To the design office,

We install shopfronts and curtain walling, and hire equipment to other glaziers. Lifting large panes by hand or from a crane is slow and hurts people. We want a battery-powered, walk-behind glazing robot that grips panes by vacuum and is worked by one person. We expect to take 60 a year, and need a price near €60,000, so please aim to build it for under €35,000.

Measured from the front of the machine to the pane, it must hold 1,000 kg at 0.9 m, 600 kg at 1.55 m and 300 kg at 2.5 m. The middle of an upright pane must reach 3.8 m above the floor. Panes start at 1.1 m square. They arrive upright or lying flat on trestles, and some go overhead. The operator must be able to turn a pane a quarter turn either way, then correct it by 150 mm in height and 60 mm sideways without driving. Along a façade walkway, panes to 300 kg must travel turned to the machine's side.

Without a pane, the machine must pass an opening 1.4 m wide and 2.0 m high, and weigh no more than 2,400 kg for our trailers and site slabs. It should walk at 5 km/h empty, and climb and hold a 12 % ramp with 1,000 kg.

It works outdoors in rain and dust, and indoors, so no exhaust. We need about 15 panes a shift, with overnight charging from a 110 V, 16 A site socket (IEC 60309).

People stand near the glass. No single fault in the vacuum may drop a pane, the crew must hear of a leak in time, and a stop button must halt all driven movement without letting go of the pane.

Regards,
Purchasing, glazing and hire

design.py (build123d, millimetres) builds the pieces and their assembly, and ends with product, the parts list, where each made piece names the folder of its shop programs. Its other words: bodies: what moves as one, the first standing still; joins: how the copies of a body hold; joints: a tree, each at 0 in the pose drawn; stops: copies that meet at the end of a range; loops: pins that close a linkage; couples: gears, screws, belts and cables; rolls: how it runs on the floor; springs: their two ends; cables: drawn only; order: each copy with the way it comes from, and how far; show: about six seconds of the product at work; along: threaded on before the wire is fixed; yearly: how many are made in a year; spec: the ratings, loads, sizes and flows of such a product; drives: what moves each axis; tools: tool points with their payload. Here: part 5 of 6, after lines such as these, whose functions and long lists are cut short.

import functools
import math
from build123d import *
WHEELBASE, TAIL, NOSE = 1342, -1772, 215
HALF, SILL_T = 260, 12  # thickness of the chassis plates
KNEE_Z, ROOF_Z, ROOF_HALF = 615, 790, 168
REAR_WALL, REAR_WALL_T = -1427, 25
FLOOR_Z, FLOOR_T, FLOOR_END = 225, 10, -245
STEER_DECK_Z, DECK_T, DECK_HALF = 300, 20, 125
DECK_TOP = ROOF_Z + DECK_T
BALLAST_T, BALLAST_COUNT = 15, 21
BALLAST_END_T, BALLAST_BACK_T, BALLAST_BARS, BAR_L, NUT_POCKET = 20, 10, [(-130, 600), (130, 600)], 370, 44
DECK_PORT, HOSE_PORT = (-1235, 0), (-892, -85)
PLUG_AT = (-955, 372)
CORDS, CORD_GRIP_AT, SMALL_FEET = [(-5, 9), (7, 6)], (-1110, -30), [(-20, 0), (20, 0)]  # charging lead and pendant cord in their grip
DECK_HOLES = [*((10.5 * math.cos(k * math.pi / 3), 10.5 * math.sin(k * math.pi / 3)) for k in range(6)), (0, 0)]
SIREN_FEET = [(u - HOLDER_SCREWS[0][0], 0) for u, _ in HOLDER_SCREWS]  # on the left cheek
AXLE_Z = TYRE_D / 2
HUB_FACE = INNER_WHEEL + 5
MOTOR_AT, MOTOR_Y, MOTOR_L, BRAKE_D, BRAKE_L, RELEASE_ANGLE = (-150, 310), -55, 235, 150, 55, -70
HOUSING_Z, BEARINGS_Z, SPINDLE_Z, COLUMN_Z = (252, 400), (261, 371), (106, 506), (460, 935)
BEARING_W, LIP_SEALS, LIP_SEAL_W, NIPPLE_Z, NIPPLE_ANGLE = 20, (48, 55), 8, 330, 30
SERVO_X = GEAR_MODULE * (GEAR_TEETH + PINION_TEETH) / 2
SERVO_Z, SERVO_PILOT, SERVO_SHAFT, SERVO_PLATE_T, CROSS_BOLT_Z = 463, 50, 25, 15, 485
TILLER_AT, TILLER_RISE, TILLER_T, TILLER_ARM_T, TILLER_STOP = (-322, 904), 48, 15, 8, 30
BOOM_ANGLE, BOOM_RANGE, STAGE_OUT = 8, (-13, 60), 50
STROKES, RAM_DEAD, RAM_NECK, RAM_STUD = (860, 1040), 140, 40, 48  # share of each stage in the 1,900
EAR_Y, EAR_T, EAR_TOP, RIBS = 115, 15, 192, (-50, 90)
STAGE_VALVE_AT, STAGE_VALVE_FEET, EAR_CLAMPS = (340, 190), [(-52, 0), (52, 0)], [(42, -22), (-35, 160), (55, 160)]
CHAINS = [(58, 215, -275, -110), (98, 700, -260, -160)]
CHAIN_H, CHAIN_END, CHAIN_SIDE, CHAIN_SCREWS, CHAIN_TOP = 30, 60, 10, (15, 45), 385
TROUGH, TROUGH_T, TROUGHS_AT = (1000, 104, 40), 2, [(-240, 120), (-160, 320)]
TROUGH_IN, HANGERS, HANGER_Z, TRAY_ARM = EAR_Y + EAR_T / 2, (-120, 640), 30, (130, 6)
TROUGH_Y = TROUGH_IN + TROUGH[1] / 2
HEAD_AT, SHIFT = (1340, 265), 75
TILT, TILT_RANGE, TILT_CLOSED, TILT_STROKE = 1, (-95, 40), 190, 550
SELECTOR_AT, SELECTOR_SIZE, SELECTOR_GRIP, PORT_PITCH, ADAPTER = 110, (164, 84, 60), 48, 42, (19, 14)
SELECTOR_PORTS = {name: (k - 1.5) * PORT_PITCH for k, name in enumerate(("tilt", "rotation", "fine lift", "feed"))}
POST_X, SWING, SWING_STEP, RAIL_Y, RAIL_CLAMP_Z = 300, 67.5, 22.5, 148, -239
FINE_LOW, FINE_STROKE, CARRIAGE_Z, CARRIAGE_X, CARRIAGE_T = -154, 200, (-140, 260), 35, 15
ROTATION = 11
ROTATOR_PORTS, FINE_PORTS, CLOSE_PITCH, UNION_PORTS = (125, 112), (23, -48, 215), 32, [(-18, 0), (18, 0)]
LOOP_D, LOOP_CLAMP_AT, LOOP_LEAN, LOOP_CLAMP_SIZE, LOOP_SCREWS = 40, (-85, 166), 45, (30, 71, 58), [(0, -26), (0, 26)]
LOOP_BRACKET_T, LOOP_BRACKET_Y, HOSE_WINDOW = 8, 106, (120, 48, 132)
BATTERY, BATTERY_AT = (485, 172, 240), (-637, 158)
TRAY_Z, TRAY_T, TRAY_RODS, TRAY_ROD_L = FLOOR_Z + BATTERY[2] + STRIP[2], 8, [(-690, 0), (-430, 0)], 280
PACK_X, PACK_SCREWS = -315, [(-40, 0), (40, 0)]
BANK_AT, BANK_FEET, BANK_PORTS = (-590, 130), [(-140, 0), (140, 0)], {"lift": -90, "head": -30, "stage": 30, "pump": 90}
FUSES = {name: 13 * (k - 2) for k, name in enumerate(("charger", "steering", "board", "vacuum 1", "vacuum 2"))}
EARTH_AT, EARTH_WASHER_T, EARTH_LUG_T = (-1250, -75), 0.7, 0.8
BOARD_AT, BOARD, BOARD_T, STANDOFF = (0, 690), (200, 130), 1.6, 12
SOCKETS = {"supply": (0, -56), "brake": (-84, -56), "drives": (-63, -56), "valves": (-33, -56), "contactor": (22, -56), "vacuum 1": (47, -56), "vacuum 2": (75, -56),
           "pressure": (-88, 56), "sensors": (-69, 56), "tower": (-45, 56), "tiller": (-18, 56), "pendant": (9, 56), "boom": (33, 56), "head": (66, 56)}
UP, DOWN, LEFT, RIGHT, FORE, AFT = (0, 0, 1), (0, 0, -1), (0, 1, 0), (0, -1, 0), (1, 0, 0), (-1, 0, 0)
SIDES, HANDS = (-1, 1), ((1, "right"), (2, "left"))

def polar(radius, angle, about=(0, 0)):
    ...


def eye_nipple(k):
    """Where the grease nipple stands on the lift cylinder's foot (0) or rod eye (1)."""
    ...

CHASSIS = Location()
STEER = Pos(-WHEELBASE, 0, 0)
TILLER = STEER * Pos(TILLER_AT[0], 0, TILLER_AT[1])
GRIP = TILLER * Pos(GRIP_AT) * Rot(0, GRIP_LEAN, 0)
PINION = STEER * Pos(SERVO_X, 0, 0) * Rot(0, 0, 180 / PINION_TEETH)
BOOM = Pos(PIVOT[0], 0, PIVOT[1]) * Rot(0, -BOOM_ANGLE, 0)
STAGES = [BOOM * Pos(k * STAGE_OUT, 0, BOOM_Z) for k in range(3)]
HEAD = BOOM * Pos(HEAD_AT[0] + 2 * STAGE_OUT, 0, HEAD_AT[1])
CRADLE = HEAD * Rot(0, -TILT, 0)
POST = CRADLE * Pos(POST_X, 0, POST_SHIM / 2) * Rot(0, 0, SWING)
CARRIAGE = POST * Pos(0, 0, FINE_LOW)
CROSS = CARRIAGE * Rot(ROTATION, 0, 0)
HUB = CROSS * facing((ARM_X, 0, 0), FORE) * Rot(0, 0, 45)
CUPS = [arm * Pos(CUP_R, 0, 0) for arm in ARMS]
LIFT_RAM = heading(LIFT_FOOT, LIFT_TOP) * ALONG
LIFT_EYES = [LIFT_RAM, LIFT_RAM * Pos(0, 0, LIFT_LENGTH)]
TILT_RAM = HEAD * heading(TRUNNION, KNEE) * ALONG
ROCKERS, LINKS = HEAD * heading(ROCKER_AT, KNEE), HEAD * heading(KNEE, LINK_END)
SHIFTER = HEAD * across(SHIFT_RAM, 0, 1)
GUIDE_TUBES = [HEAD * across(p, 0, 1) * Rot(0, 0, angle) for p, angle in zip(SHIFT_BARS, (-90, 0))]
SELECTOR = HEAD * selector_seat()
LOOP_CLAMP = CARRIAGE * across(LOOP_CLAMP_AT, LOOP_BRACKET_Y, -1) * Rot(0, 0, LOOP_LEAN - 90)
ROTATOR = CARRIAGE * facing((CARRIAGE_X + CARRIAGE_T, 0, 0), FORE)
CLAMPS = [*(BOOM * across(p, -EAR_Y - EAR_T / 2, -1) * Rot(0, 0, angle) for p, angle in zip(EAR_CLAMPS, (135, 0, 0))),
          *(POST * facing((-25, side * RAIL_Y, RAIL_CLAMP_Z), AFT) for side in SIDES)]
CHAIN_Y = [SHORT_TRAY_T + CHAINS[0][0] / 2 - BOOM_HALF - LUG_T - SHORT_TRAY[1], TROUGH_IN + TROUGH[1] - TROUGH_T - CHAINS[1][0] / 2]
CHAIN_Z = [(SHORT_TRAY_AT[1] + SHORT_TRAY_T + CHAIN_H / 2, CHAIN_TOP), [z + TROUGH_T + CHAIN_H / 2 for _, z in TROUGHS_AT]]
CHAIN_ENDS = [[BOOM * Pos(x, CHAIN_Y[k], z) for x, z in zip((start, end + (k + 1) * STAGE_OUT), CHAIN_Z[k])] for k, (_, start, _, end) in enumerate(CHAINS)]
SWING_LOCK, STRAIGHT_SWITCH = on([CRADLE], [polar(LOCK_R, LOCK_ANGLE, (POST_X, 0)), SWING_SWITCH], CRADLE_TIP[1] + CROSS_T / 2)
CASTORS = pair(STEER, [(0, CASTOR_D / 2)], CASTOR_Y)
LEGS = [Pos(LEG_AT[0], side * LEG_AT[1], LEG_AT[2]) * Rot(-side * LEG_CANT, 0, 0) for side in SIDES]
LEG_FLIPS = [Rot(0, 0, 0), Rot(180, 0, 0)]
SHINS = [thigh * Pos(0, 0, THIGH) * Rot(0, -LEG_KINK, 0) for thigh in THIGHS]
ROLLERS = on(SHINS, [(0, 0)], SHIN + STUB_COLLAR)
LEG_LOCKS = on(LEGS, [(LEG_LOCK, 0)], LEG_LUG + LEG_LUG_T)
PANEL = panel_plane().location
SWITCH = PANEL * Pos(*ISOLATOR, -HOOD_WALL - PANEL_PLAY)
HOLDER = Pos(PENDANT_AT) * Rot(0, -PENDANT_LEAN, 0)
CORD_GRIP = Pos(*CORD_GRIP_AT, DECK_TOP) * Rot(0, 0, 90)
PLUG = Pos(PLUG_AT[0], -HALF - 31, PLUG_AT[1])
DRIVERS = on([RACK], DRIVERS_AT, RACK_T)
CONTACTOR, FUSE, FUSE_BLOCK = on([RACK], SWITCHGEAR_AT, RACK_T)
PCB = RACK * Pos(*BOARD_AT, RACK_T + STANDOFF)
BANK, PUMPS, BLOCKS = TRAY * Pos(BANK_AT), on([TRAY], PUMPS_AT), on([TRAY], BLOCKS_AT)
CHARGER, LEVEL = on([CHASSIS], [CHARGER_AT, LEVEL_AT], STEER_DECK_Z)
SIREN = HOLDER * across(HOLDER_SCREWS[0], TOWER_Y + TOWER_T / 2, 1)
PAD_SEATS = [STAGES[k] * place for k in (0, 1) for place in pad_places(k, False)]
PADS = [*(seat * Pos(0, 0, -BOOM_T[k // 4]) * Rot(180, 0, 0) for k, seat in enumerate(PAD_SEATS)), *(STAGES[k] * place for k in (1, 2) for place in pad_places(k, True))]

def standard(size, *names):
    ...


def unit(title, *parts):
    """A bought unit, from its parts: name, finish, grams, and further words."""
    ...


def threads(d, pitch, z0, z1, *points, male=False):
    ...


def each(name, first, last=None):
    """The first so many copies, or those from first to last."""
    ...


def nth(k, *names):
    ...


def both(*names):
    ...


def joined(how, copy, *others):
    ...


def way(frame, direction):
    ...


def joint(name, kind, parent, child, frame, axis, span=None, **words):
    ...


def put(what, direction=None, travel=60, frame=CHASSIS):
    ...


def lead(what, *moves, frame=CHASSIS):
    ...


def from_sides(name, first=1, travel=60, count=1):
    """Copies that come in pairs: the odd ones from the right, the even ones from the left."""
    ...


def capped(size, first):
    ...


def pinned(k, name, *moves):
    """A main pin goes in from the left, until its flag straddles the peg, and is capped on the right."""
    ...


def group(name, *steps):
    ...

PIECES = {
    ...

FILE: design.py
    **unit("hexagon spacer M4 x 12", ("Board spacer", "brass", 4, {"threads": threads(4, 0.7, 0, -6, male=True)["threads"] + threads(4, 0.7, STANDOFF, STANDOFF - 9)["threads"]})),

    **standard("ROD M16x370", "Ballast bar"), **standard("ROD M10x280", "Tray rod"), **standard("ISO7040 M10", "Tray nut"),
    **standard("ISO7040 M16", "Tiller nut", "Rod nut", "Ballast nut"),
    **standard("ISO7380 M6x12", "Cover screw", "Fitting screw", "Chain screw"), **standard("ISO7380 M8x20", "Tank screw"), **standard("ISO7089 M8", "Tank washer"),
    **standard("ISO7380 M10x30", "Brace screw"), **standard("ISO7380 M10x35", "Shift rod screw"),
    **standard("ISO4762 M4x8", "Board screw"), **standard("ISO4762 M6x10", "Tray screw", "Controller screw", "Earth screw", "Arm stop screw"), **standard("ISO4762 M6x12", "Unit screw"),
    **standard("ISO4762 M6x25", "Servo screw"), **standard("ISO4762 M6x40", "Clamp screw"), **standard("ISO4762 M6x60", "Head valve screw", "Loop clamp screw"),
    **standard("ISO4762 M8x25", "Electrics plate screw", "Shift barrel screw"),
    **standard("ISO4762 M8x50", "Tiller head screw"), **standard("ISO4762 M10x40", "Bridge screw", "Column bolt"), **standard("ISO4762 M12x30", "Rotator screw"),
    **standard("ISO4762 M12x40", "Axle screw"), **standard("ISO4762 M12x45", "Servo foot bolt"), **standard("ISO4762 M16x50", "Inner wheel bolt"),
    **standard("ISO10642 M8x20", "Large cap screw", "Small cap screw"), **standard("ISO10642 M10x30", "Housing screw"), **standard("ISO10642 M12x40", "Post screw"),
    **standard("ISO4017 M10x25", "Pack bolt"), **standard("ISO4017 M12x70", "Arm bolt"), **standard("ISO4017 M16x30", "Outer wheel bolt"), **standard("ISO4017 M16x40", "Horn bolt"),
    **standard("ISO4026 M5x10", "Pinion screw"),
    **standard("ISO2338 16x55", "Tiller dowel", "Steering stop"), **standard("ISO2338 16x45", "Swing stop"), **standard("ISO2338 10x20", "Leg stop"),
    **standard("ISO2338 8x40", "Servo dowel"),
}

PIECES["Rear bulkhead"]["threads"] = [{"male": False, "d": 16, "pitch": 2, "from": [0, y, z], "to": [REAR_WALL_T, y, z]} for y, z in BALLAST_BARS]
PIECES["Floor"] |= threads(10, 1.5, 0, FLOOR_T, *TRAY_RODS)


def caps(size, first, last):
    return [*each(f"{size} cap", first, last), *each(f"{size} cap screw", first, last)]


def pads(first, last):
    return [*each("Slide pad", first, last), *each("Pad shim", first, last)]


BODIES = {
    "chassis": [],
    **{f"{hand} wheels": [*nth(k, "Half shaft", "Spacer tube", "Inner spacer flange", "Outer spacer flange"), *(c for name in ("Rim", "Tyre") for c in each(name, 2 * k - 1, 2 * k)),
                          *each("Inner wheel bolt", 5 * k - 4, 5 * k), *each("Outer wheel bolt", 5 * k - 4, 5 * k)] for k, hand in HANDS},
    "steering": [*nth(1, "Spindle", "Rear axle", "Gear key", "Steering gear", "Steering stop", "Spindle nut", "Steering column", "Column bolt", "Column plug", "Tiller bolt",
                      "Tiller nut", "Tiller spring", "Steering sensor"), *both("Spindle bearing inner", "Bearing spacer", "Tiller arm", "Tiller dowel"), *caps("Small", 1, 2),
                 *each("Wheel bearing inner", 4)],
    "servo pinion": nth(1, "Steering pinion", "Pinion screw", "Servo shaft"),
    **{f"{hand} rear wheel": [*nth(k, "Rear wheel", "Rear tyre"), *each("Wheel bearing outer", 2 * k - 1, 2 * k)] for k, hand in HANDS},
    "tiller": [*nth(1, "Tiller", "Tiller head", "Belly button"), *both("Tiller bush", "Throttle", "Tiller head screw")],
    **{f"{hand} leg": [*nth(k, "Leg hub", "Leg quadrant", "Leg thigh", "Leg shin", "Roller stub"), *caps("Small", k + 14, k + 14)] for k, hand in HANDS},
    **{f"{hand} leg roller": nth(k, "Leg roller") for k, hand in HANDS},
    **{f"{hand} leg lock": nth(k, "Leg lock pin") for k, hand in HANDS},
    "boom": [*nth(1, "Outer boom right", "Outer boom left", "Boom tail", "Outer collar", "First stage barrel", "Neck nut", "Length sensor", "Boom pin", "Lift pin"),
             *nth(1, "Short hose tray", "Long hose tray", "Tray bracket", "Clamp cover", "Stage valve", "Right chain end", "Left chain end"), *each("Chain screw", 2), *each("Chain screw", 5, 6),
             *both("Boom ear", "Saddle rib", "Saddle lid", "Lift lug", "Hose hanger"), *each("Twin clamp", 3), *each("Clamp screw", 3), *each("Hose grommet", 2, 3), *pads(1, 4), *each("Pad plug", 8),
             *caps("Large", 2, 3), *each("Pin flag", 2, 3), *each("Flag peg", 2, 3), "Inclinometer-2", *(c for k in (5, 11, 15) for c in each("Unit screw", k, k + 1))],
    "lift barrel": ["Lift barrel-1", "Eye bush-3", "Grease nipple-8"], "lift rod": ["Lift rod-1", *both("Eye bush"), "Grease nipple-9"],
    "middle boom": [*nth(1, "Middle boom right", "Middle boom left", "Middle collar", "First stage rod", "Rod nut", "Second stage barrel", "Chain arm", "Beacon base", "Beacon lens"),
                    *nth(2, "Neck nut", "Right chain end"), *each("Chain screw", 3, 4), *each("Chain screw", 9, 10),
                    *pads(5, 12), *each("Pad plug", 9, 16), *each("Pad plug washer", 8), *each("Pad peg", 8)],
    "inner boom": [*nth(1, "Inner boom right", "Inner boom left", "Inner collar", "Second stage rod", "Shift barrel", "Head valve", "Tray arm"), *both("Nose plate", "Guide tube"),
                   *nth(2, "Rod nut", "Long hose tray", "Left chain end"), *each("Chain screw", 7, 8), *each("Grease nipple", 2, 3),
                   *pads(13, 16), *each("Pad peg", 9, 16), *each("Main bush", 3, 6), *each("Shift barrel screw", 4), *both("Head valve screw"), "Vacuum clamp-1", "Clamp screw-6"],
    "shift frame": [*nth(1, "Right cheek", "Left cheek", "Tilt tube", "Shift rod", "Shift rod screw"), *each("Main bush", 7, 8), "Grease nipple-4",
                    *both("Shift bar", "Trunnion plate", "Trunnion bush", "Horn pin", "Horn bolt", "Rocker pin", "Pivot boss", "Pin shim"), *caps("Large", 5, 8), *caps("Small", 5, 8)],
    "tilt barrel": ["Tilt barrel-1", *both("Trunnion shim", "Trunnion circlip")], "tilt rod": nth(1, "Tilt rod", "Knee bush"),
    "rockers": ["Knee shaft-1", *both("Rocker", "Knee spacer"), *each("Link bush", 2), *each("Pin shim", 3, 4), *caps("Small", 9, 10)],
    "links": ["Link brace-1", *both("Tilt link"), *each("Brace screw", 4), *each("Link bush", 3, 6)],
    "cradle": [*nth(1, "Lower cross plate", "Upper cross plate", "Tilt pin", "Swing stop", "Swing lock", "Swing switch"), *both("Cradle plate", "Link pin"), *each("Link bush", 7, 8),
               *each("Pivot boss", 3, 4), *each("Pin shim", 5, 6), *nth(4, "Pin flag", "Flag peg"), *caps("Large", 4, 4), *caps("Small", 11, 12), "Inclinometer-3", *each("Unit screw", 7, 8)],
    "swing lock": ["Swing lock pin-1"],
    "post": [*nth(1, "Lower post plate", "Upper post plate", "Fine lift rod", "Hose guard", "Post shim"), *both("Post rail", "Swing pin", "Guide bar", "Bar shim"), *each("Post screw", 5),
             *caps("Small", 13, 14), *each("Twin clamp", 4, 5), *each("Clamp screw", 4, 5)],
    "carriage": [*nth(1, "Carriage plate", "Ram bridge", "Fine lift barrel", "Rotator case", "Loop bracket", "Loop clamp"), *both("Carriage sleeve", "Bridge screw", "Loop clamp screw"), *each("Main bush", 9, 12),
                 *each("Grease nipple", 5, 6), *each("Rotator screw", 6)],
    "cup frame": [*nth(1, "Rotator shaft", "Rear hub plate", "Front hub plate", "Vacuum distributor", "Pane edge"), *both("Glass"), *each("Rotator screw", 7, 16), *each("Unit screw", 13, 14),
                  *(c for name in ("Cup arm", "Arm stop screw", "Slider", "Slider boss", "Hand knob", "Arm pin", "Stem plate", "Stem plate plug", "Load label", "Cup disc", "Cup seal", "Cup elbow") for c in each(name, 4)),
                  *each("Arm bolt", 8), *each("Arm sleeve", 8), *each("Stem guide", 16), *each("Cup spring", 16), *each("Cup stem", 16)],
}

# All welds are MAG fillet or butt welds. Screws without a lock nut have a pre-applied locking patch, DIN 267-28
JOINS = [
    *(j for k in (1, 2) for j in [
        *joined("weld", f"Sill-{k}", *nth(1, "Rear bulkhead", "Front bulkhead", "Tail block", "Floor", "Steering deck", "Bumper"),
                *nth(k, "Axle seat", "Upper leg lug", "Lower leg lug", "Sill doubler"), *both("Floor rib")),
        *joined("weld", "Front bulkhead-1", *nth(k, "Shoulder strap", "Foot lug")), *joined("weld", "Floor-1", *nth(k, "Foot lug", "Floor rib", "Sill doubler")), *joined("weld", "Bumper-1", f"Lashing eye-{k}"),
        *joined("weld", f"Tower cheek-{k}", "Tower deck-1", "Pivot tube-1", *both("Tower web"), f"Lashing eye-{k + 2}"),
        *joined("weld", f"Spacer tube-{k}", *nth(k, "Inner spacer flange", "Outer spacer flange")), *joined("weld", "Steering column-1", f"Tiller arm-{k}"),
        *joined("weld", f"Leg hub-{k}", *nth(k, "Leg quadrant", "Leg thigh")), *joined("weld", f"Leg shin-{k}", *nth(k, "Leg thigh", "Roller stub")),
        *joined("weld", f"Vacuum tank-{k}", f"Tank nipple-{k}", *each("Tank end", 2 * k - 1, 2 * k)),
        *joined("weld", f"Boom ear-{k}", *both("Saddle rib"), f"Saddle lid-{k}"), *joined("weld", f"Nose plate-{k}", *both("Guide tube")),
        *joined("weld", f"Cradle plate-{k}", "Lower cross plate-1", "Upper cross plate-1"), *joined("weld", f"Post rail-{k}", "Lower post plate-1", "Upper post plate-1"),
        *joined("weld", "Carriage plate-1", f"Carriage sleeve-{k}"), *joined("snap", f"Hose grommet-{k + 1}", f"Hose hanger-{k}"),
        *joined("press", f"Upper leg lug-{k}", *each("Leg stop", 2 * k - 1, 2 * k)),
        *joined("press", "Steering housing-1", f"Spindle bearing outer-{k}"), *joined("press", "Steering deck-1", f"Servo dowel-{k}"),
        *joined("press", f"Rear wheel-{k}", *each("Wheel bearing outer", 2 * k - 1, 2 * k)), *joined("glue", "Equipment tray-1", f"Battery strip-{k}"),
        *joined("press", f"Tiller arm-{k}", *both("Tiller dowel")), *joined("press", "Tiller-1", f"Tiller bush-{k}"),
        *joined("press", "Pivot tube-1", f"Main bush-{k}"), *joined("press", f"Guide tube-{k}", *each("Main bush", 2 * k + 1, 2 * k + 2)),
        *joined("press", "Tilt tube-1", f"Main bush-{k + 6}"), *joined("press", f"Trunnion plate-{k}", f"Trunnion bush-{k}"),
        *joined("press", f"Rocker-{k}", f"Link bush-{k}", "Knee shaft-1"), *joined("press", f"Tilt link-{k}", f"Link bush-{k + 2}", f"Link bush-{k + 4}"),
        *joined("press", f"Pivot boss-{k}", f"Rocker pin-{k}"), *joined("press", f"Pivot boss-{k + 2}", f"Link pin-{k}"), *joined("press", "Lift rod-1", f"Eye bush-{k}"),
        *joined("press", f"Carriage sleeve-{k}", f"Main bush-{k + 8}", f"Main bush-{k + 10}")]),
    *(j for k, hand in HANDS for j in [
        *joined("weld", f"Outer boom {hand}-1", "Outer collar-1", "Boom tail-1", *both("Saddle rib"), *nth(k, "Saddle lid", "Lift lug")),
        *joined("weld", f"Middle boom {hand}-1", "Middle collar-1", *each("Pad peg", 4 * k - 3, 4 * k)),
        *joined("weld", f"Inner boom {hand}-1", "Inner collar-1", f"Nose plate-{k}", *each("Pad peg", 4 * k + 5, 4 * k + 8)),
        *joined("weld", f"{hand.capitalize()} cheek-1", f"Pivot boss-{k}"), *joined("weld", f"Cradle plate-{k}", f"Pivot boss-{k + 2}"),
        *joined("glue", f"{hand.capitalize()} cover-1", f"Cover seal-{k}")]),
    *(j for k, (pin, fork) in enumerate((("Foot", "Foot lug"), ("Boom", "Boom ear"), ("Lift", "Lift lug"), ("Tilt", "Cradle plate")), 1)
      for j in ([f"{pin} pin-1", f"Pin flag-{k}", "weld"], [f"{fork}-2", f"Flag peg-{k}", "weld"])),
    *([f"{section} boom right-1", f"{section} boom left-1", "weld"] for section in ("Outer", "Middle", "Inner")),
    *joined("weld", "Steering deck-1", "Rear bulkhead-1", "Front bulkhead-1"), *joined("weld", "Tower deck-1", "Rear bulkhead-1", "Front bulkhead-1"),
    *joined("weld", "Floor-1", "Front bulkhead-1", *each("Battery stop", 6)), *joined("weld", "Spindle-1", "Rear axle-1"), *joined("weld", "Rear bulkhead-1", "Tail block-1", *both("Bay weight")),
    *joined("weld", "Short hose tray-1", "Saddle lid-1"), *joined("weld", "Long hose tray-1", "Boom ear-2", "Tray bracket-1", *both("Hose hanger")),
    *joined("weld", "Tray bracket-1", "Lift lug-2"), *joined("weld", "Tray arm-1", "Inner collar-1", "Long hose tray-2"), *joined("weld", "Ballast end-1", "Ballast backing-1"),
    *joined("weld", "Tilt tube-1", "Right cheek-1", "Left cheek-1"), *joined("weld", "Carriage plate-1", "Ram bridge-1"),
    *(j for k in range(1, 5) for j in [*joined("weld", f"Slider-{k}", *nth(k, "Slider boss", "Stem plate")), [f"Cup seal-{k}", f"Cup disc-{k}", "overmould"],
                                       *joined("weld", f"Cup arm-{k}", *each("Arm sleeve", 2 * k - 1, 2 * k)), *joined("weld", f"Stem plate-{k}", *each("Stem guide", 4 * k - 3, 4 * k))]),
    *joined("press", "Lower cross plate-1", "Link bush-7", "Swing stop-1"), *joined("press", "Upper cross plate-1", "Link bush-8"), *joined("press", "Spindle-1", "Spindle bearing inner-1"),
    *joined("snap", "Column bush-1", "Tower deck-1"), *joined("snap", "Hose grommet-1", "Hose guide-1"), *joined("press", "Isolator key-1", "Isolator-1"), *joined("snap", "Deck grommet-1", "Tower deck-1"),
    *joined("weld", "Servo plate-1", "Servo pedestal-1"), *joined("press", "Steering housing-1", "Lower lip seal-1", "Upper lip seal-1"),
    *joined("press", "Steering gear-1", "Steering stop-1"), *joined("press", "Steering column-1", "Column plug-1"),
    *([f"Stem plate-{k}", f"Load label-{k}", "glue"] for k in range(1, 5)),
    *([f"Stem plate-{k}", f"Stem plate plug-{k}", "press"] for k in range(1, 5)), *([c, "Hose guard-1", "clamp"] for c in each("Twin clamp", 4, 5)),
    *joined("weld", "Carriage sleeve-2", "Loop bracket-1"), *joined("press", "Lift barrel-1", "Eye bush-3"), *joined("glue", "Steering column-1", "Steering sensor-1"),
    *([f"Arm pin-{k}", f"Slider-{k}", "snap"] for k in range(1, 5)), *joined("snap", "Tilt barrel-1", *both("Trunnion circlip")), *joined("press", "Tilt rod-1", "Knee bush-1"),
    *joined("clamp", "Plug clip-1", "Charging plug-1"), *joined("rests", "Pendant-1", "Pendant holder-1"),
]

JOINTS = [
    *(joint(f"{hand} wheels", "hinge", "chassis", f"{hand} wheels", Pos(0, side * HUB_FACE, AXLE_Z), LEFT) for (_, hand), side in zip(HANDS, SIDES)),
    joint("steering", "hinge", "chassis", "steering", STEER * Pos(0, 0, HOUSING_Z[1]), UP, (-90, 90)),
    joint("servo pinion", "hinge", "chassis", "servo pinion", PINION * Pos(0, 0, SERVO_Z), UP),
    *(joint(f"{hand} rear wheel", "hinge", "steering", f"{hand} rear wheel", Pos(CASTORS[k - 1].position), LEFT) for k, hand in HANDS),
    # Let go, the tiller springs up, and the tilt switch in its head stops travel and sets the brake
    joint("tiller", "hinge", "steering", "tiller", TILLER, LEFT, (0, TILLER_RISE), holds_by="hand"),
    *(joint(f"{hand} leg lock", "slide", "chassis", f"{hand} leg lock", LEG_LOCKS[k - 1], UP, (0, 10), holds_by=nth(k, "Leg lock", "Leg lock pin")) for k, hand in HANDS),
    *(joint(f"{hand} leg", "hinge", "chassis", f"{hand} leg", LEGS[k - 1] * LEG_FLIPS[k - 1], UP, (0, 90), after={f"{hand} leg lock": 10},
            holds_by=nth(k, "Leg lock pin", "Leg quadrant")) for k, hand in HANDS),
    *(joint(f"{hand} leg roller", "hinge", f"{hand} leg", f"{hand} leg roller", ROLLERS[k - 1], UP) for k, hand in HANDS),
    joint("boom lift", "hinge", "chassis", "boom", BOOM, RIGHT, [a - BOOM_ANGLE for a in BOOM_RANGE]),
    joint("lift barrel", "hinge", "chassis", "lift barrel", LIFT_RAM, RIGHT),
    joint("lift rod", "slide", "lift barrel", "lift rod", LIFT_RAM, UP),
    joint("first stage", "slide", "boom", "middle boom", STAGES[1], FORE, (-STAGE_OUT, STROKES[0] - STAGE_OUT)),
    joint("second stage", "slide", "middle boom", "inner boom", STAGES[2], FORE, (-STAGE_OUT, STROKES[1] - STAGE_OUT)),
    joint("side shift", "slide", "inner boom", "shift frame", SHIFTER, UP, (-SHIFT / 2, SHIFT / 2)),
    # Unless swing switch and lock sensor tell that the head is straight, the board stops the tilt 55 degrees below the boom, where the post still clears the nose
    # With the boom above 25 degrees it stops the tilt 70 degrees below the boom, and with the head further down it stops the boom at 25, to spare the tilt cylinder
    joint("tilt", "hinge", "shift frame", "cradle", HEAD, RIGHT, [a - TILT for a in TILT_RANGE]),
    joint("rockers", "hinge", "shift frame", "rockers", ROCKERS, RIGHT),
    joint("links", "hinge", "rockers", "links", LINKS, RIGHT),
    joint("tilt barrel", "hinge", "shift frame", "tilt barrel", TILT_RAM, RIGHT),
    joint("tilt rod", "slide", "tilt barrel", "tilt rod", TILT_RAM, UP),
    joint("swing lock", "slide", "cradle", "swing lock", SWING_LOCK, UP, (0, 14), holds_by=nth(1, "Swing lock", "Swing lock pin")),
    joint("side swing", "hinge", "cradle", "post", POST, UP, (-SWING, 90 - SWING), after={"swing lock": 14}, holds_by=nth(1, "Swing lock pin", "Upper post plate")),
    joint("fine lift", "slide", "post", "carriage", CARRIAGE, UP, (0, FINE_STROKE)),
    joint("rotation", "hinge", "carriage", "cup frame", ROTATOR, UP, (-90 - ROTATION, 90 - ROTATION)),
]

STOPS = [
    *({"joint": "steering", "at": at, "between": ["Steering stop-1", "Servo plate-1"]} for at in (-90, 90)),
    *({"joint": "tiller", "at": at, "between": ["Tiller-1", "Tiller dowel-1"]} for at in (0, TILLER_RISE)),
    *({"joint": "side swing", "at": at - SWING, "between": ["Lower post plate-1", "Swing stop-1"]} for at in (0, 90)),
    *({"joint": "swing lock", "at": at, "between": nth(1, "Swing lock pin", "Swing lock")} for at in (0, 14)),
    *({"joint": f"{hand} leg lock", "at": at, "between": nth(k, "Leg lock pin", "Leg lock")} for k, hand in HANDS for at in (0, 10)),
    *({"joint": f"{hand} leg", "at": at, "between": [f"Leg quadrant-{k}", f"Leg stop-{n}"]} for (k, hand), ns in zip(HANDS, ((1, 2), (4, 3))) for at, n in zip((0, 90), ns)),
    *({"joint": j["name"], "at": at, "between": nth(1, f"{ram} rod", f"{ram} barrel")} for j in JOINTS
      for name, ram in (("first stage", "First stage"), ("second stage", "Second stage"), ("side shift", "Shift"), ("fine lift", "Fine lift")) if j["name"] == name for at in j["range"]),
]


def pad_pegs(first):
    return [put(each("Pad peg", 2 * k - 17, 2 * k - 16), UP, frame=PADS[k - 1]) for k in range(first, first + 4)]


def rear_pads(first):
    return [put(c, UP, frame=PADS[k - 1]) for k in range(first, first + 4) for c in nth(k, "Pad shim", "Slide pad")]


def front_pads(first, *sections):
    """The sections inside are pulled forward while each pad goes into the mouth on its shim; then its plugs are screwed in."""
    aside = {c: way(BOOM, (170, 0, 0)) for section in sections for c in [*BODIES[section], "Shift rod-1"] if not any(word in c for word in ("stage", "nut", "Beacon", "hain"))}
    numbers = range(first, first + 4)
    return [*(step for k in numbers for step in (group(f"front pad {k}", put(f"Pad shim-{k}"), put(f"Slide pad-{k}", UP, frame=PADS[k - 1])),
                                                 lead(f"@front pad {k}", (140, 0, 0), (0, 0, 120), frame=PAD_SEATS[k - 1]) | {"aside": aside})),
            *(put(each(name, n - 1, n), UP, 20, PAD_SEATS[k - 1]) for k in numbers for name, n in (("Pad plug washer", 2 * k - 8), ("Pad plug", 2 * k)) if n > 0)]


ORDER = [
    # The chassis, welded in its jig
    put("Front bulkhead-1"), put("Floor-1", FORE), *(put(c, FORE, 800) for c in both("Foot lug")), put(each("Battery stop", 6), UP),
    put("Flag peg-1", LEFT), put("Steering deck-1", AFT), put("Rear bulkhead-1", AFT),
    *from_sides("Sill"), put(both("Floor rib"), DOWN), put(both("Sill doubler"), UP, 200),
    *from_sides("Shoulder strap", travel=120), put("Tail block-1", AFT, 400), put(both("Bay weight"), UP, 500), put(both("Axle seat"), UP, 200),
    put("Bumper-1", FORE), put(both("Lashing eye"), FORE), *from_sides("Lower leg lug"), *from_sides("Upper leg lug"), put("Tower deck-1", UP),
    put("Tower cheek-1", UP), put("Tower cheek-2", UP), put("Pivot tube-1", RIGHT, 220), put("Tower web-1", FORE), put("Tower web-2", AFT, 150), *from_sides("Lashing eye", 3),
    *from_sides("Main bush"), put("Grease nipple-1", FORE), put("Column bush-1", UP), put("Deck grommet-1", UP, 30), put("Cord grip-1", UP), put(each("Fitting screw", 10, 11), UP),

    # Steering: the head is pressed together and set on the bench, and goes into the deck from below
    *(group(f"rear wheel {k}", put(nth(k, "Rear wheel", "Rear tyre")), put(nth(2 * k - 1, "Wheel bearing inner", "Wheel bearing outer"), DOWN, frame=castor),
            put(f"Bearing spacer-{k}", UP, 90, castor), put(nth(2 * k, "Wheel bearing inner", "Wheel bearing outer"), UP, frame=castor)) for k, castor in enumerate(CASTORS, 1)),
    # The lower bearing and its seal go into the bare housing; a tube through the housing's top then backs the inner ring while the spindle is pressed in
    group("spindle", put("Spindle-1"), put("Rear axle-1", DOWN, 80)),
    group("steering head", put("Steering housing-1"), put(nth(1, "Spindle bearing inner", "Spindle bearing outer"), DOWN), put("Lower lip seal-1", DOWN),
          put("@spindle", DOWN, 280), put(nth(2, "Spindle bearing inner", "Spindle bearing outer"), UP, 150), put("Upper lip seal-1", UP, 150),
          put("Gear key-1", FORE), put("Steering gear-1", UP, 130), put("Spindle nut-1", UP, 80), put("Steering stop-1", UP)),
    put("@steering head", DOWN, 400), put(each("Housing screw", 4), DOWN, 200), lead("Grease nipple-7", (*polar(40, NIPPLE_ANGLE), 0), (0, 0, 150), (0, 330, 0)),
    put("@rear wheel 1", RIGHT, 110), put("@rear wheel 2", LEFT, 110), *capped("Small", 1),
    group("tiller", put("Tiller-1"), *from_sides("Tiller bush"), put(["Tiller head-1", "Belly button-1", *both("Throttle")], AFT, 80, GRIP), put(both("Tiller head screw"), RIGHT)),
    group("column", put("Steering column-1"), *from_sides("Tiller arm"), put("@tiller", AFT, 100), put("Tiller bolt-1", RIGHT, 90), put("Tiller nut-1", LEFT),
          put(both("Tiller dowel"), RIGHT), put("Tiller spring-1", UP), put("Steering sensor-1", DOWN, 420)),

    put("@column", UP, 400), put("Column bolt-1", FORE), put("Column plug-1", UP),
    group("servo", put("Servo pedestal-1"), put("Servo plate-1", UP), put(nth(1, "Steering servo", "Servo shaft"), UP, 80), put(each("Servo screw", 4), DOWN),
          put("Steering pinion-1", DOWN), put("Pinion screw-1", RIGHT, frame=PINION)),
    lead("@servo", (60, 0, 0), (0, 195, 0), (0, 0, 110), (0, 200, 0)), put(both("Servo dowel", "Servo foot bolt"), DOWN),

    # Drive axle, wheels and support legs
    put([*nth(1, "Axle case", "Traction motor", "Parking brake"), *both("Half shaft")], DOWN, 320), put(each("Axle screw", 8), DOWN, 100),
    *(step for k, side in ((1, RIGHT), (2, LEFT)) for step in (
        put(nth(2 * k - 1, "Rim", "Tyre"), side, 150),
        group(f"spacer {k}", put(f"Spacer tube-{k}"), put(f"Inner spacer flange-{k}", (0, -side[1], 0)), put(f"Outer spacer flange-{k}", side)),
        put(f"@spacer {k}", side, 100),
        put(each("Inner wheel bolt", 5 * k - 4, 5 * k), side, 200),
        put(nth(2 * k, "Rim", "Tyre"), side, 150),
        put(each("Outer wheel bolt", 5 * k - 4, 5 * k), side, 100),
        group(f"leg {k}", put(f"Leg hub-{k}"), put(f"Leg thigh-{k}", AFT), put(f"Leg shin-{k}", AFT), put(f"Leg quadrant-{k}", UP, frame=LEGS[k - 1]),
              *(put(c, UP, frame=SHINS[k - 1]) for c in [*nth(k, "Roller stub", "Leg roller"), *caps("Small", k + 14, k + 14)])),
        put(f"@leg {k}", side, 150, LEGS[k - 1]), put([f"Leg pin-{k}", *each("Leg stop", 2 * k - 1, 2 * k)], UP, 110, LEGS[k - 1]),
        put(f"Small cap-{k + 2}", DOWN, frame=LEGS[k - 1]), put(f"Small cap screw-{k + 2}", DOWN, frame=LEGS[k - 1]), put(nth(k, "Leg lock", "Leg lock pin"), UP, frame=LEGS[k - 1]))),

    # Lift cylinder, hydraulics, vacuum and electrics. To change the batteries, the tray comes out whole, off two nuts, its couplings and its plugs
    put(both("Tray rod"), UP, 300), put(both("Tray post"), UP, 300),
    group("lift cylinder", put(nth(1, "Lift barrel", "Lift rod")), *from_sides("Eye bush", travel=70), put("Eye bush-3", LEFT, 70),
          *(put(f"Grease nipple-{8 + k}", UP, 20, eye * eye_nipple(k)) for k, eye in enumerate(LIFT_EYES))),
    put("@lift cylinder", UP, 500, LIFT_RAM), *pinned(1, "Foot pin", (0, 130, 0), (0, 0, 500)),
    put("Power pack-1", UP, 300), put(both("Pack bolt"), DOWN), put(both("Battery"), UP, 500),
    group("tray", put("Equipment tray-1"), put(both("Battery strip"), DOWN)), lead("@tray", (0, 0, 65), (300, 0, 200)), put(both("Tray nut"), UP),
    put(["Valve bank-1", *both("Vacuum pump", "Vacuum valve")], UP, 150), put(each("Tray screw", 10), UP, 400),
    *(step for k in (1, 2) for step in (
        group(f"tank {k}", put(f"Vacuum tank-{k}"), *from_sides("Tank end", 2 * k - 1), put(f"Tank nipple-{k}", UP)), put(f"@tank {k}", UP, 200))),
    put(each("Tank washer", 4), UP, 200), *from_sides("Tank screw", count=4, travel=22),
    group("electrics", put("Electrics plate-1"), put([*nth(1, "Traction controller", "Pump controller", "Contactor", "Main fuse", "Fuse block"), *each("Board spacer", 6)], AFT),
          put(each("Controller screw", 10), AFT), put("Control board-1", AFT), put(each("Board screw", 6), AFT)),
    lead("@electrics", (-70, 0, 0), (0, 0, 18), (0, -520, 0)), lead(each("Electrics plate screw", 3), (-110, 0, 0), (0, -400, 0)),
    *(lead(c, (0, 0, 130), (0, -260, 0)) for c in nth(1, "Earth lock washer", "Earth lug", "Earth screw")),
    lead("Charger-1", (0, 0, 120), (0, -200, 0)), put("Inclinometer-1", UP), put(each("Unit screw", 4), UP),

    # The boom, nested from the smallest section outward
    group("inner boom", put("Inner boom right-1"), put("Inner boom left-1", LEFT), put("Inner collar-1", FORE, 120, BOOM), *from_sides("Nose plate"),
          put("Tray arm-1", LEFT), put("Long hose tray-2", LEFT), *pad_pegs(13),
          put(both("Guide tube"), RIGHT, 200), *from_sides("Main bush", 3, count=2), put(nth(1, "Shift barrel", "Shift rod"), RIGHT, 220), put(each("Shift barrel screw", 4), RIGHT),
          *(put(f"Grease nipple-{k}", FORE, frame=tube) for k, tube in enumerate(GUIDE_TUBES, 2)), put("Head valve-1", UP, frame=SELECTOR), put(both("Head valve screw"), UP, 80, SELECTOR),
          put("Vacuum clamp-1", LEFT), put("Clamp screw-6", LEFT), *rear_pads(13)),
    group("middle boom", put("Middle boom right-1"), put("Middle boom left-1", LEFT), put("Middle collar-1", FORE, frame=BOOM),
          *pad_pegs(9), *rear_pads(9), put("@inner boom", FORE, 1500, BOOM), *front_pads(5, "inner boom")),
    group("boom", put("Outer boom right-1"), put("Outer boom left-1", LEFT), put("Outer collar-1", FORE, frame=BOOM), put("Boom tail-1", AFT, 120, BOOM),
          *from_sides("Lift lug"), put(both("Saddle rib"), DOWN, 120, BOOM), *from_sides("Boom ear"), *from_sides("Saddle lid"), put("Short hose tray-1", RIGHT),
          put("Tray bracket-1", LEFT), put("Long hose tray-1", LEFT), put(both("Hose hanger"), DOWN, frame=BOOM), put(each("Hose grommet", 2, 3), AFT, frame=BOOM),
          put(each("Flag peg", 2, 3), LEFT), put("@middle boom", FORE, 1400, BOOM), *front_pads(1, "middle boom", "inner boom"),
          *(step for k, stage in ((1, "First"), (2, "Second")) for step in (
              put(f"Neck nut-{k}", UP, 100, BOOM), lead(nth(1, f"{stage} stage barrel", f"{stage} stage rod"), (-275, 0, 0), (0, 0, 150), frame=BOOM),
              lead(f"Rod nut-{k}", (24, 0, 0), (0, 0, 150), frame=BOOM))),
          put("Chain arm-1", UP, frame=BOOM), put(each("Chain screw", 9, 10), UP, frame=BOOM), put(nth(1, "Beacon base", "Beacon lens"), UP, frame=BOOM),
          lead("Right chain end-1", (0, 0, 70), (0, -200, 0), frame=BOOM), lead("Right chain end-2", (-110, 0, 0), (0, -200, 0), frame=BOOM),
          lead(both("Left chain end"), (0, 0, 70), (0, 200, 0), frame=BOOM), put(each("Chain screw", 4), RIGHT), put(each("Chain screw", 5, 8), LEFT),
          put(["Stage valve-1", *each("Twin clamp", 3)], RIGHT), put("Clamp cover-1", RIGHT), put([*each("Unit screw", 15, 16), *each("Clamp screw", 3)], RIGHT),
          put(["Length sensor-1", "Inclinometer-2"], LEFT), put([*each("Unit screw", 5, 6), *each("Unit screw", 11, 12)], LEFT)),
    put("@boom", UP, 300), *pinned(2, "Boom pin", (0, 400, 0)), *pinned(3, "Lift pin", (0, 400, 0)),
    put(both("Ballast bar"), AFT, 400), *(put(c, AFT, 400) for c in each("Ballast plate", BALLAST_COUNT)),
    group("ballast end", put("Ballast backing-1"), put("Ballast end-1", AFT)), put("@ballast end", AFT), put(both("Ballast nut"), AFT),

    # Side shift and tilt cylinder
    group("tilt cylinder", put(nth(1, "Tilt barrel", "Tilt rod")), put("Knee bush-1", RIGHT),
          *(step for k, side in ((1, RIGHT), (2, LEFT)) for step in (
              group(f"trunnion {k}", put(f"Trunnion plate-{k}"), put(f"Trunnion bush-{k}", (0, -side[1], 0))), put(f"@trunnion {k}", side))),
          *from_sides("Trunnion shim"), *from_sides("Trunnion circlip")),
    group("shift frame", put("Tilt tube-1"), put("Right cheek-1", RIGHT), put("Left cheek-1", LEFT), *from_sides("Pivot boss"), *from_sides("Main bush", 7), *from_sides("Rocker pin", travel=-60),
          put("Grease nipple-4", FORE, frame=HEAD), put("@tilt cylinder", UP, 150, HEAD), *from_sides("Horn pin", travel=-50), *capped("Small", 5), *from_sides("Horn bolt", travel=-50)),
    lead("@shift frame", (40, 0, 0), (0, 0, 500), frame=HEAD), put(both("Shift bar"), RIGHT, 320), *capped("Large", 5), *capped("Large", 7), put("Shift rod screw-1", LEFT),

    # The head, built on the bench
    group("carriage", put("Carriage plate-1"), put(both("Carriage sleeve"), AFT, frame=POST), put(["Ram bridge-1", "Loop bracket-1"], AFT, frame=POST),
          put(each("Main bush", 9, 10), DOWN, frame=POST), put(each("Main bush", 11, 12), UP, frame=POST), put(both("Guide bar"), UP, 480, POST),
          put(nth(1, "Fine lift barrel", "Fine lift rod"), AFT, 120, POST), put(both("Bridge screw"), UP, frame=POST), put(each("Grease nipple", 5, 6), AFT, frame=POST)),
    group("post", put("Lower post plate-1"), put(both("Post rail"), UP, frame=POST), put("Upper post plate-1", UP, frame=POST),
          put("@carriage", FORE, 220, POST), put(both("Bar shim"), FORE, 100, POST), put(each("Post screw", 3), DOWN, frame=POST), put(each("Post screw", 4, 5), UP, frame=POST)),
    group("cradle", put("Cradle plate-1"), put(nth(1, "Lower cross plate", "Upper cross plate"), LEFT), put("Cradle plate-2", LEFT), put("Flag peg-4", LEFT), *from_sides("Pivot boss", 3, travel=-60),
          put("Link bush-7", UP, frame=CRADLE), put("Link bush-8", DOWN, frame=CRADLE), *from_sides("Link pin", travel=-60),
          put("@post", FORE, 300, CRADLE), put("Post shim-1", FORE, 200, CRADLE), put("Swing pin-1", DOWN, frame=POST), put("Swing pin-2", UP, frame=POST), put("Swing stop-1", DOWN, frame=POST),
          *(put(c, direction, 25, POST) for k, direction in ((13, UP), (14, DOWN)) for c in nth(k, "Small cap", "Small cap screw")),
          group("guard", put("Hose guard-1"), put("Twin clamp-4", RIGHT, frame=POST), put("Twin clamp-5", LEFT, frame=POST)), put("@guard", AFT, frame=POST), put(each("Clamp screw", 4, 5), AFT, 40, POST),
          put(nth(1, "Swing lock", "Swing lock pin"), UP, frame=CRADLE), put(["Inclinometer-3", "Swing switch-1"], UP, frame=CRADLE), put(each("Unit screw", 7, 8), UP, frame=CRADLE),
          put("Loop clamp-1", AFT, frame=LOOP_CLAMP), put(both("Loop clamp screw"), DOWN, 70, LOOP_CLAMP),
          put(nth(1, "Rotator case", "Rotator shaft"), FORE, 200, POST), put(each("Rotator screw", 6), FORE, 200, POST)),
    put("@cradle", FORE, 250, HEAD), *pinned(4, "Tilt pin", (0, 400, 0)),
    put("Knee shaft-1", RIGHT, 260), *from_sides("Knee spacer", travel=200),
    *(step for k, side in ((1, RIGHT), (2, LEFT)) for step in (
        group(f"rocker {k}", put(f"Rocker-{k}"), put(f"Link bush-{k}", (0, -side[1], 0))), put(f"@rocker {k}", side),
        group(f"link {k}", put(f"Tilt link-{k}"), put([f"Link bush-{k + 2}", f"Link bush-{k + 4}"], (0, -side[1], 0))), put(f"@link {k}", side))),
    *from_sides("Pin shim", count=3), *capped("Small", 7), *capped("Small", 9), *capped("Small", 11), put("Link brace-1", UP), *from_sides("Brace screw", count=2),

    # Cup frame
    put("Rear hub plate-1", UP, frame=HUB), put(each("Rotator screw", 7, 16), UP, frame=HUB),
    *(step for k in range(1, 5) for step in (group(f"arm {k}", put(f"Cup arm-{k}"), put(each("Arm sleeve", 2 * k - 1, 2 * k), UP, frame=HUB)), put(f"@arm {k}", UP, frame=HUB))),
    put("Front hub plate-1", UP, frame=HUB), put(each("Arm bolt", 8), UP, 80, HUB), put("Vacuum distributor-1", UP, frame=HUB), put(each("Unit screw", 13, 14), UP, frame=HUB),
    *(step for k, cup in enumerate(CUPS, 1) for step in (
        group(f"pad {k}", put(f"Cup disc-{k}"), put(f"Cup seal-{k}", UP, frame=cup), put(f"Cup elbow-{k}", DOWN, frame=cup)),
        group(f"cup {k}", put(f"Slider-{k}"), put(f"Stem plate-{k}", DOWN, frame=cup), put(f"Slider boss-{k}", RIGHT, frame=cup),
              put(each("Stem guide", 4 * k - 3, 4 * k), UP, frame=cup),
              put(each("Cup spring", 4 * k - 3, 4 * k), UP, frame=cup), put(f"@pad {k}", UP, frame=cup), put(each("Cup stem", 4 * k - 3, 4 * k), DOWN, 150, cup),
              put(f"Load label-{k}", DOWN, frame=cup)),
        put(f"@cup {k}", FORE, 300, cup), put(f"Arm pin-{k}", DOWN, 80, cup), put(f"Hand knob-{k}", RIGHT, frame=cup),
        put(f"Arm stop screw-{k}", LEFT, frame=cup), put(f"Stem plate plug-{k}", DOWN, frame=cup))),

    # Covers and fittings
    group("hood", put("Hood-1"), put("Gauge panel-1", UP, frame=PANEL), put(both("Vacuum gauge"), UP, frame=PANEL),
          lead([*both("Gauge nut"), "Isolator-1"], (0, 0, -80), (-250, 0, 0), frame=PANEL), put("Isolator nut-1", UP, frame=PANEL), put("Isolator key-1", UP, frame=PANEL)),
    *from_sides("Hood spacer", count=2, travel=20), lead("@hood", (40, 0, 0), (400, 0, 400)), *from_sides("Hood washer", count=2, travel=12), *from_sides("Hood screw", count=2, travel=32),
    *(group(f"{hand} cover", put(f"{hand.capitalize()} cover-1"), put(f"Cover seal-{k}", UP)) for k, hand in HANDS),
    put("@right cover", RIGHT), put("@left cover", LEFT), *from_sides("Cover screw", count=4),
    put("Hose guide-1", UP), put("Hose grommet-1", UP), put(both("Fitting screw"), UP), put(["Pendant holder-1", "Plug clip-1"], RIGHT),
    put(nth(1, "Battery meter", "Meter bracket"), RIGHT), put(each("Fitting screw", 3, 7), RIGHT), put(nth(1, "Stop box", "Stop button"), LEFT), put(each("Fitting screw", 8, 9), LEFT),
    put("Siren-1", LEFT), put(each("Unit screw", 9, 10), LEFT),
    put(nth(1, "Pendant", "Pendant stop button"), UP, frame=HOLDER), put(nth(1, "Charging plug", "Plug nose"), DOWN, 55),
    put(["Pane edge-1", *both("Glass")], FORE, 200, CROSS),
]


# Cables and hoses. A leg is a list of corners, each with the body that carries it

def via(body, frame, *points):
    return [(body, (frame * Pos(p)).position) for p in points]


def fixed(*points):
    return via("chassis", CHASSIS, *points)


def line(d, finish, *legs, bend=None):
    """Straight from corner to corner, and bent over that length on each side of a corner."""
    corners, through = [corner for leg in legs for corner in leg], []
    for k, ((near, a), (far, b)) in enumerate(zip(corners, corners[1:])):
        ahead, length, first, last = (b - a).normalized(), (b - a).length, k == 0, k == len(corners) - 2
        reach = min(bend or 7 * d, length if first or last else length / 2)
        start, end = 0 if first else reach, length if last else length - reach
        for body, run in [(near, start), (far, end)][last and end - start < 1:2 if last or end - start >= 1 else 1]:
            through.append([body, [round(v, 1) for v in a + ahead * run], [round(v, 3) for v in ahead]])
    return {"d": d, "finish": finish, "through": through}


def lane(k, corners, pitch=14.5):
    """The corners of one of the seven lines of a bundle: 0 to 5 lie round 6."""
    side, out = Vector(LEFT), []
    u, v = polar(pitch * (k < 6), 60 * k)
    for (_, before), (body, p), (_, after) in zip(corners[:1] + corners, corners, corners[1:] + corners[-1:]):
        ahead = sum((run.normalized() for run in (p - before, after - p) if run.length), Vector()).normalized()
        side = (side - ahead * side.dot(ahead)).normalized()
        out.append((body, p + side * u + ahead.cross(side) * v))
    return out


def coiled(turns, radius, *points):
    axis = Edge.make_spline([Vector(p) for p in points])
    frames = [Plane(axis @ t, (axis % t).cross(Vector(LEFT)), axis % t) for t in (k / (4 * turns) for k in range(4 * turns + 1))]
    return fixed(*(frame.from_local_coords(polar(radius * math.sqrt(2), 90 * k)) for k, frame in enumerate(frames)))


def socket(name, reach=60, shift=0):
    return via("chassis", PCB, (SOCKETS[name][0] + shift, SOCKETS[name][1], BOARD_T + 8), (SOCKETS[name][0] + shift, SOCKETS[name][1], reach))


def terminal(driver, number, reach):
    """Of a motor controller, from the middle of the machine outward: B+, M1, M2, B-."""
    u = (32 * number - 48) * (1 if driver else -1)
    return via("chassis", DRIVERS[driver], (u, 65, 40), (u, 65, reach))


def stud(frame, u, v, top, reach):
    return via("chassis", frame, (u, v, top), (u, v, reach))


def bank_port(name, side, rise):
    return via("chassis", BANK, (BANK_PORTS[name], 16 * side, 98), (BANK_PORTS[name], 16 * side, 86 + rise))


def selector_port(name, side, reach):
    x, y, face = SELECTOR_PORTS[name], side * PORT_PITCH / 2, SELECTOR_SIZE[2] + ADAPTER[1]
    return via("inner boom", SELECTOR, (x, y, face), (x, y, face + reach))


def over_coils(name, side):
    """Out of the head valve, and back over its coils."""
    reach, top = 68 - 8 * side, 134 - 4 * side
    return [*selector_port(name, side, reach), *via("inner boom", SELECTOR, (SELECTOR_PORTS[name], top, SELECTOR_SIZE[2] + ADAPTER[1] + reach))]


def to_rotator(k, side, row):
    """A line of the head's loop, on through the window of the carriage plate to its port."""
    x, y, z = -side * CLOSE_PITCH / 2, ROTATOR_PORTS[0] + row * CLOSE_PITCH / 2, ROTATOR_PORTS[1] - ADAPTER[1]
    return [*lane(k, LOOP, LOOP_PITCH), *via("carriage", ROTATOR, (28 - 9 * side, HOSE_WINDOW[2] + 8 * row, -CARRIAGE_T), (x, y, z - 45), (x, y, z))]


def gland(body, frame, reach=60):
    return via(body, frame, (0, 30, 14), (0, reach, 14))


def gripped(k):
    return via("chassis", CORD_GRIP, *((CORDS[k][0], y, 22) for y in (55, 0, -45 - 14 * k)))


def through_deck(k, below):
    x, y, _ = Vector(DECK_PORT) + Vector(DECK_HOLES[k])
    return fixed((x, y, below), (x, y, DECK_TOP + 48 + DECK_PORT[0] - x))


def in_chain(k, y, z=0, ends=(CHAIN_END + 10, CHAIN_END + 10)):
    """Through an energy chain from its fixed to its moving end, that far from its middle."""
    (low, high), (start, end) = CHAIN_Z[k], CHAIN_ENDS[k]
    back = CHAINS[k][2] + (k + 1) * STAGE_OUT / 2 - (high - low) / 2 + z
    return [*via("boom", start, (ends[0], y, z)), *via("middle boom", BOOM, (back, CHAIN_Y[k] + y, low + z), (back, CHAIN_Y[k] + y, high - z)),
            *via(("middle boom", "inner boom")[k], end, (ends[1], y, -z))]


def to_head(k, y):
    """One line of the trunk, then flat beside the others through the left chain and along the upper tray."""
    return [*lane(k, TRUNK), *in_chain(1, y, ends=(TRUNK_TURN - CHAINS[1][1], TROUGH[0] + 45))]


RED, RUBBER, PALE = "red rubber", "black rubber", "#c9cfc6 plastic"
POSTS = [fixed(*((BATTERY_AT[0] + 30 - BATTERY[0] / 2, side * BATTERY_AT[1] + y, FLOOR_Z + BATTERY[2] + z) for z in (16, rise)))
         for side, y, rise in ((-1, -50, 140), (-1, 50, 70), (1, -50, 70), (1, 50, 140))]
RAM_BASES, TRUNK_TURN = [-stroke - RAM_DEAD for stroke in STROKES], 830
TRUNK = [*fixed((-760, -82, 680), (*HOSE_PORT, 680), (*HOSE_PORT, 870), (-800, -88, 1030), (-735, -47, 1180), (-800, -47, 1275), (-925, -47, 1205), (-1060, -47, 1195)),
         *via("boom", BOOM, (-150, -47, 70), (-310, -47, 72), (-310, TROUGH_Y, 72), *((x, TROUGH_Y, HANGER_Z) for x in (-200, TRUNK_TURN)))]
BRANCH = [*fixed((-915, -128, 930), (-915, -137, 1170)), *via("boom", CLAMPS[0], *((x, 0, 15) for x in (-70, 0, 70))),
          *via("boom", BOOM, *((-205, -EAR_Y - EAR_T / 2 - 15, z) for z in (30, EAR_CLAMPS[1][1]))), *via("boom", CLAMPS[1], (-25, 0, 15), (245, 0, 15))]
# Four oil and two wire-reinforced vacuum hoses cross side shift, tilt, swing and fine lift in one free, sleeved arch. It is 540 long between the head valve
# and the carriage's clamp, which come 150 to 470 apart. The vacuum goes on through the rotator's union, so that no hose is drawn round with the cups
LOOP_PITCH = 12.5
LOOP = [*via("inner boom", SELECTOR, (0, 8, 150)), *via("cradle", HEAD, (82, -42, 255)), *via("post", HEAD, (156, -122, 244)),
        *via("carriage", LOOP_CLAMP, (-162, 32, 48), *((x, 0, LOOP_CLAMP_SIZE[2] / 2) for x in (-75, 0, 35)))]
TILLER_SIDE = 20 + TILLER_ARM_T + 14

# Supply rails
#   24 V battery: two 12 V 150 Ah blocks in series, 200 A fuse, then the isolator, which is the main switch
#   24 V drives: from the isolator through the contactor, 130 A steady and 400 A for 20 s, 35 mm2; travel and pump are not run together
#   24 V control: from the isolator through the fuse block to the board, 20 A fuse, 12 A with every output on, 2.5 mm2.
#     On the board, the logic with its buzzer, the stop loop and each lead that leaves the body has a fuse of its own, 1 to 5 A
#   24 V vacuum 1 and 2: from the isolator through a 7.5 A fuse each to the valve unit, with a return of its own to the battery, 2.5 mm2.
#     The unit's switch runs the pump below 68 % vacuum and opens the siren's loop below 60 %; neither needs the board
#   Siren: fed through the alarm contacts of both valve units. It sounds from its own cell when a circuit grips and its vacuum or its supply fails
#   Stop loop: through the breaking contacts of the stop buttons on tower and pendant to the coils of contactor and brake.
#     Either button cuts the drive rail and sets the brake without the processor; vacuum pumps, switches, siren and beacon stay on
#   Release: the release coils get their 24 V only through the pendant's two release buttons in series, so that the processor alone cannot vent a cup.
#     The grip and release valves are detented, and stay as they are without current
#   5 V logic: converter on the board, 0.5 A
#   110 V charging: plug, lead and cord grip to the charger, 4 A, its earth on a screw of its own in the deck; it gives 24 V 15 A through a 20 A fuse
# Loads
#   Traction motor, 125 A: traction controller, two 35 mm2 cables. Its brake, 1.7 A: board, socket "brake"
#   Pump motor, 130 A: pump controller, two 35 mm2 cables. Contactor coil, 0.6 A: socket "contactor"
#   Steering servo with driver and encoder, 12 A: drive rail, 20 A fuse, 2.5 mm2. It and both controllers: CAN from socket "drives"
#   Proportional valve, lift and telescope selectors, 1.1 A each: socket "valves"
#   Selector between the two stages, 0.6 A, and beacon: socket "boom"
#   Tilt, shift, fine lift and rotation selectors, 0.6 A each, cradle inclinometer, swing switch and the swing lock's sensor: socket "head"
#   Vacuum pump, 2.5 A: its valve unit. Grip and release coils, 0.3 A each, and the vacuum signal of each circuit: sockets "vacuum 1" and "vacuum 2"
#   Boom inclinometer and length sensor: socket "sensors". Chassis inclinometer: CAN from the servo. Lift pressure: socket "pressure"
#   Steering sensor, throttle and belly switch: socket "tiller". Stop box and battery meter: socket "tower". Pendant, its stop and release buttons: socket "pendant"
CABLES = [
    # Battery and drive rails
    line(12, RED, POSTS[1], fixed((-920, -45, 555), (-920, 45, 555)), POSTS[2][::-1]),
    line(12, RED, POSTS[3], fixed((-955, 188, 605), (-1075, 170, 600)), stud(FUSE, -22, 0, 44, 105)[::-1]),
    line(12, RED, stud(FUSE, 22, 0, 44, 90), fixed((-1050, -140, 603), (-900, -145, 603), (-850, -190, 540)), via("chassis", SWITCH, (0, -110, -28), (9, -36, -28))),
    line(12, RED, via("chassis", SWITCH, (-9, -36, -28), (-16, -95, -28)), fixed((-845, -200, 565), (-900, -135, 622), (-1100, -140, 622), (-1130, -40, 540)), stud(CONTACTOR, 14, 12, 78, 150)[::-1]),
    *(line(12, RED, stud(CONTACTOR, -14, 12 - 4 * k, 78, 120 + 10 * k), fixed((-1100, -97, 480))[:k], terminal(k, 0, 120)[::-1]) for k in (0, 1)),
    line(12, RUBBER, POSTS[0], fixed((-955, -188, 605), (-1060, -193, 615)), terminal(1, 3, 90)[::-1]),
    line(12, RUBBER, terminal(1, 3, 190), terminal(0, 3, 190)[::-1]),
    *(line(12, RUBBER, terminal(driver, 1 + k, 100),
           fixed((-1045, side * (129 + 32 * k), z), (-922, side * (129 + 32 * k), z), (-922, side * 61, z), (-700, side * 61, z), (-470, side * (42 + 14 * k), 391), (turn, side * (42 + 14 * k), 391), end))
      for driver, side, k, z, turn, end in ((0, 1, 0, 360, -250, (MOTOR_AT[0] - 6, 87, 395)), (0, 1, 1, 340, -290, (MOTOR_AT[0] - 6, 127, 395)),
                                            (1, -1, 0, 360, -330, (PACK_X - 15, -146, 376)), (1, -1, 1, 340, -370, (PACK_X - 16, -186, 376)))),
    *(line(4, RED, stud(CONTACTOR, u, 16, 78, 100), stud(FUSE_BLOCK, FUSES[name], -15, 24, 100)[::-1])
      for name, u in (("steering", -14), ("board", 14), ("vacuum 1", 14), ("vacuum 2", 14))),
    line(4, RED, stud(FUSE_BLOCK, FUSES["board"], 15, 24, 120), socket("supply", 110, -5)[::-1]),
    line(4, RUBBER, terminal(1, 3, 60), fixed((-1030, -170, 575), (-1030, -30, 600)), socket("supply", 48, 5)[::-1]),
    *(line(4, finish, source, fixed((-1170, 3 * y, 660), (SERVO_X + 37 - WHEELBASE, y, 660)))
      for finish, source, y in ((RED, stud(FUSE_BLOCK, FUSES["steering"], 15, 24, 160), 2), (RUBBER, terminal(0, 3, 65) + fixed((-1045, 193, 575)), 8))),

    # Each vacuum circuit's own feed and return, and the siren's loop through both valve units
    *(line(4, RED, stud(FUSE_BLOCK, FUSES[f"vacuum {k + 1}"], 15, 24, 85 - 8 * k), fixed((-1040, -172 + 7 * k, 585), (-965, -172 + 7 * k, 600), (-900, -168 + 7 * k, 596), (-830, -165 + 40 * k, 500)),
           via("chassis", BLOCKS[k], (-70, 14, 22), (-34, 14, 22))) for k in (0, 1)),
    *(line(4, RUBBER, POSTS[0][:1], fixed((-830, -205, 492)), via("chassis", BLOCKS[k], (-75, -14, 14), (-34, -14, 14))) for k in (0, 1)),
    line(5, RUBBER, via("chassis", BLOCKS[0], (-22, 25, 80)), via("chassis", BLOCKS[1], (-22, -25, 80))),
    line(5, RUBBER, via("chassis", BLOCKS[0], (-34, -12, 80), (-70, -12, 80)), fixed((-830, -222, 590), (-910, -192, 632), (-1040, -192, 632)), through_deck(6, 712),
         fixed((-1105, 60, 900), (-1105, 128, 900)), via("chassis", SIREN, *((SIREN_FEET[1][0] / 2, y, 20) for y in (66, 48)))),

    # Charger
    line(4, RED, via("chassis", CHARGER, (105, 45, 30), (135, 50, 30)), fixed((-1060, 45, 410)), stud(FUSE_BLOCK, FUSES["charger"], -15, 24, 85)[::-1]),
    line(4, RED, stud(FUSE_BLOCK, FUSES["charger"], 15, 24, 64), stud(FUSE, 22, -4, 44, 64)[::-1]),
    line(3, "#9fb52a plastic", via("chassis", CHARGER, (-20, 60, 12), (-20, 90, 6)), fixed((EARTH_AT[0] + 19, EARTH_AT[1], STEER_DECK_Z + 4))),
    line(4, RUBBER, via("chassis", CHARGER, (105, -40, 30), (145, -40, 30)), terminal(1, 3, 75)[::-1]),
    line(9, RUBBER, via("chassis", CHARGER, (-90, 60, 40), (-90, 100, 40)), fixed((-1258, -75, 690)), through_deck(4, 740),
         gripped(0), fixed((-1058, -75, 850), (-1050, -125, 850), (-958, -180, 825), (PLUG_AT[0], -HALF - 8, KNEE_Z + 3)), via("chassis", PLUG, (0, 0, 100), (0, 0, 42))),

    # From the board
    line(5, RUBBER, socket("contactor", 75), fixed((-1075, -60, 600), (-1040, -60, 500)), via("chassis", CONTACTOR, (55, 0, 40), (28, 0, 40))),
    line(6, RUBBER, socket("brake", 130), fixed((-1115, 110, 560), (-1115, 145, 328), (-900, 145, 326), (-905, 60, 322), (-690, 60, 322), (-470, 62, 375), (-370, 62, 381),
                                               (-350, 120, 386), (-262, 140, 392), (-232, 215, 404), (MOTOR_AT[0] - 40, 215, MOTOR_AT[1] + 63))),
    line(6, RUBBER, socket("drives", 50), fixed((-1032, 63, 380)), via("chassis", DRIVERS[0], (14, -92, 28), (14, -68, 28))),
    line(6, RUBBER, via("chassis", DRIVERS[0], (0, -68, 28), (0, -104, 28)), via("chassis", DRIVERS[1], (-12, -104, 28), (-12, -68, 28))),
    line(6, RUBBER, via("chassis", DRIVERS[1], (2, -68, 28), (2, -90, 28)), fixed((-1130, -145, 392), (-1262, -90, 560)), via("chassis", STEER, (SERVO_X, -80, 630), (SERVO_X, -38, 630))),
    line(6, RUBBER, via("chassis", STEER, (SERVO_X, 38, 630), (SERVO_X, 80, 630)), fixed((-1220, 220, 400)), gland("chassis", LEVEL)[::-1]),
    line(9, RUBBER, socket("valves", 75), fixed((-1057, 60, 660), (-1040, 175, 635), (-860, 180, 635)), via("chassis", BANK, (-190, 68, 61), (-110, 68, 61))),
    line(5, RUBBER, socket("pressure"), fixed((-1015, 140, 635), (-915, 140, 635), (-915, 110, 540)), via("lift barrel", LIFT_RAM, (-70, 75, 100), (-70, 60, 190), (-22, 60, 190))),
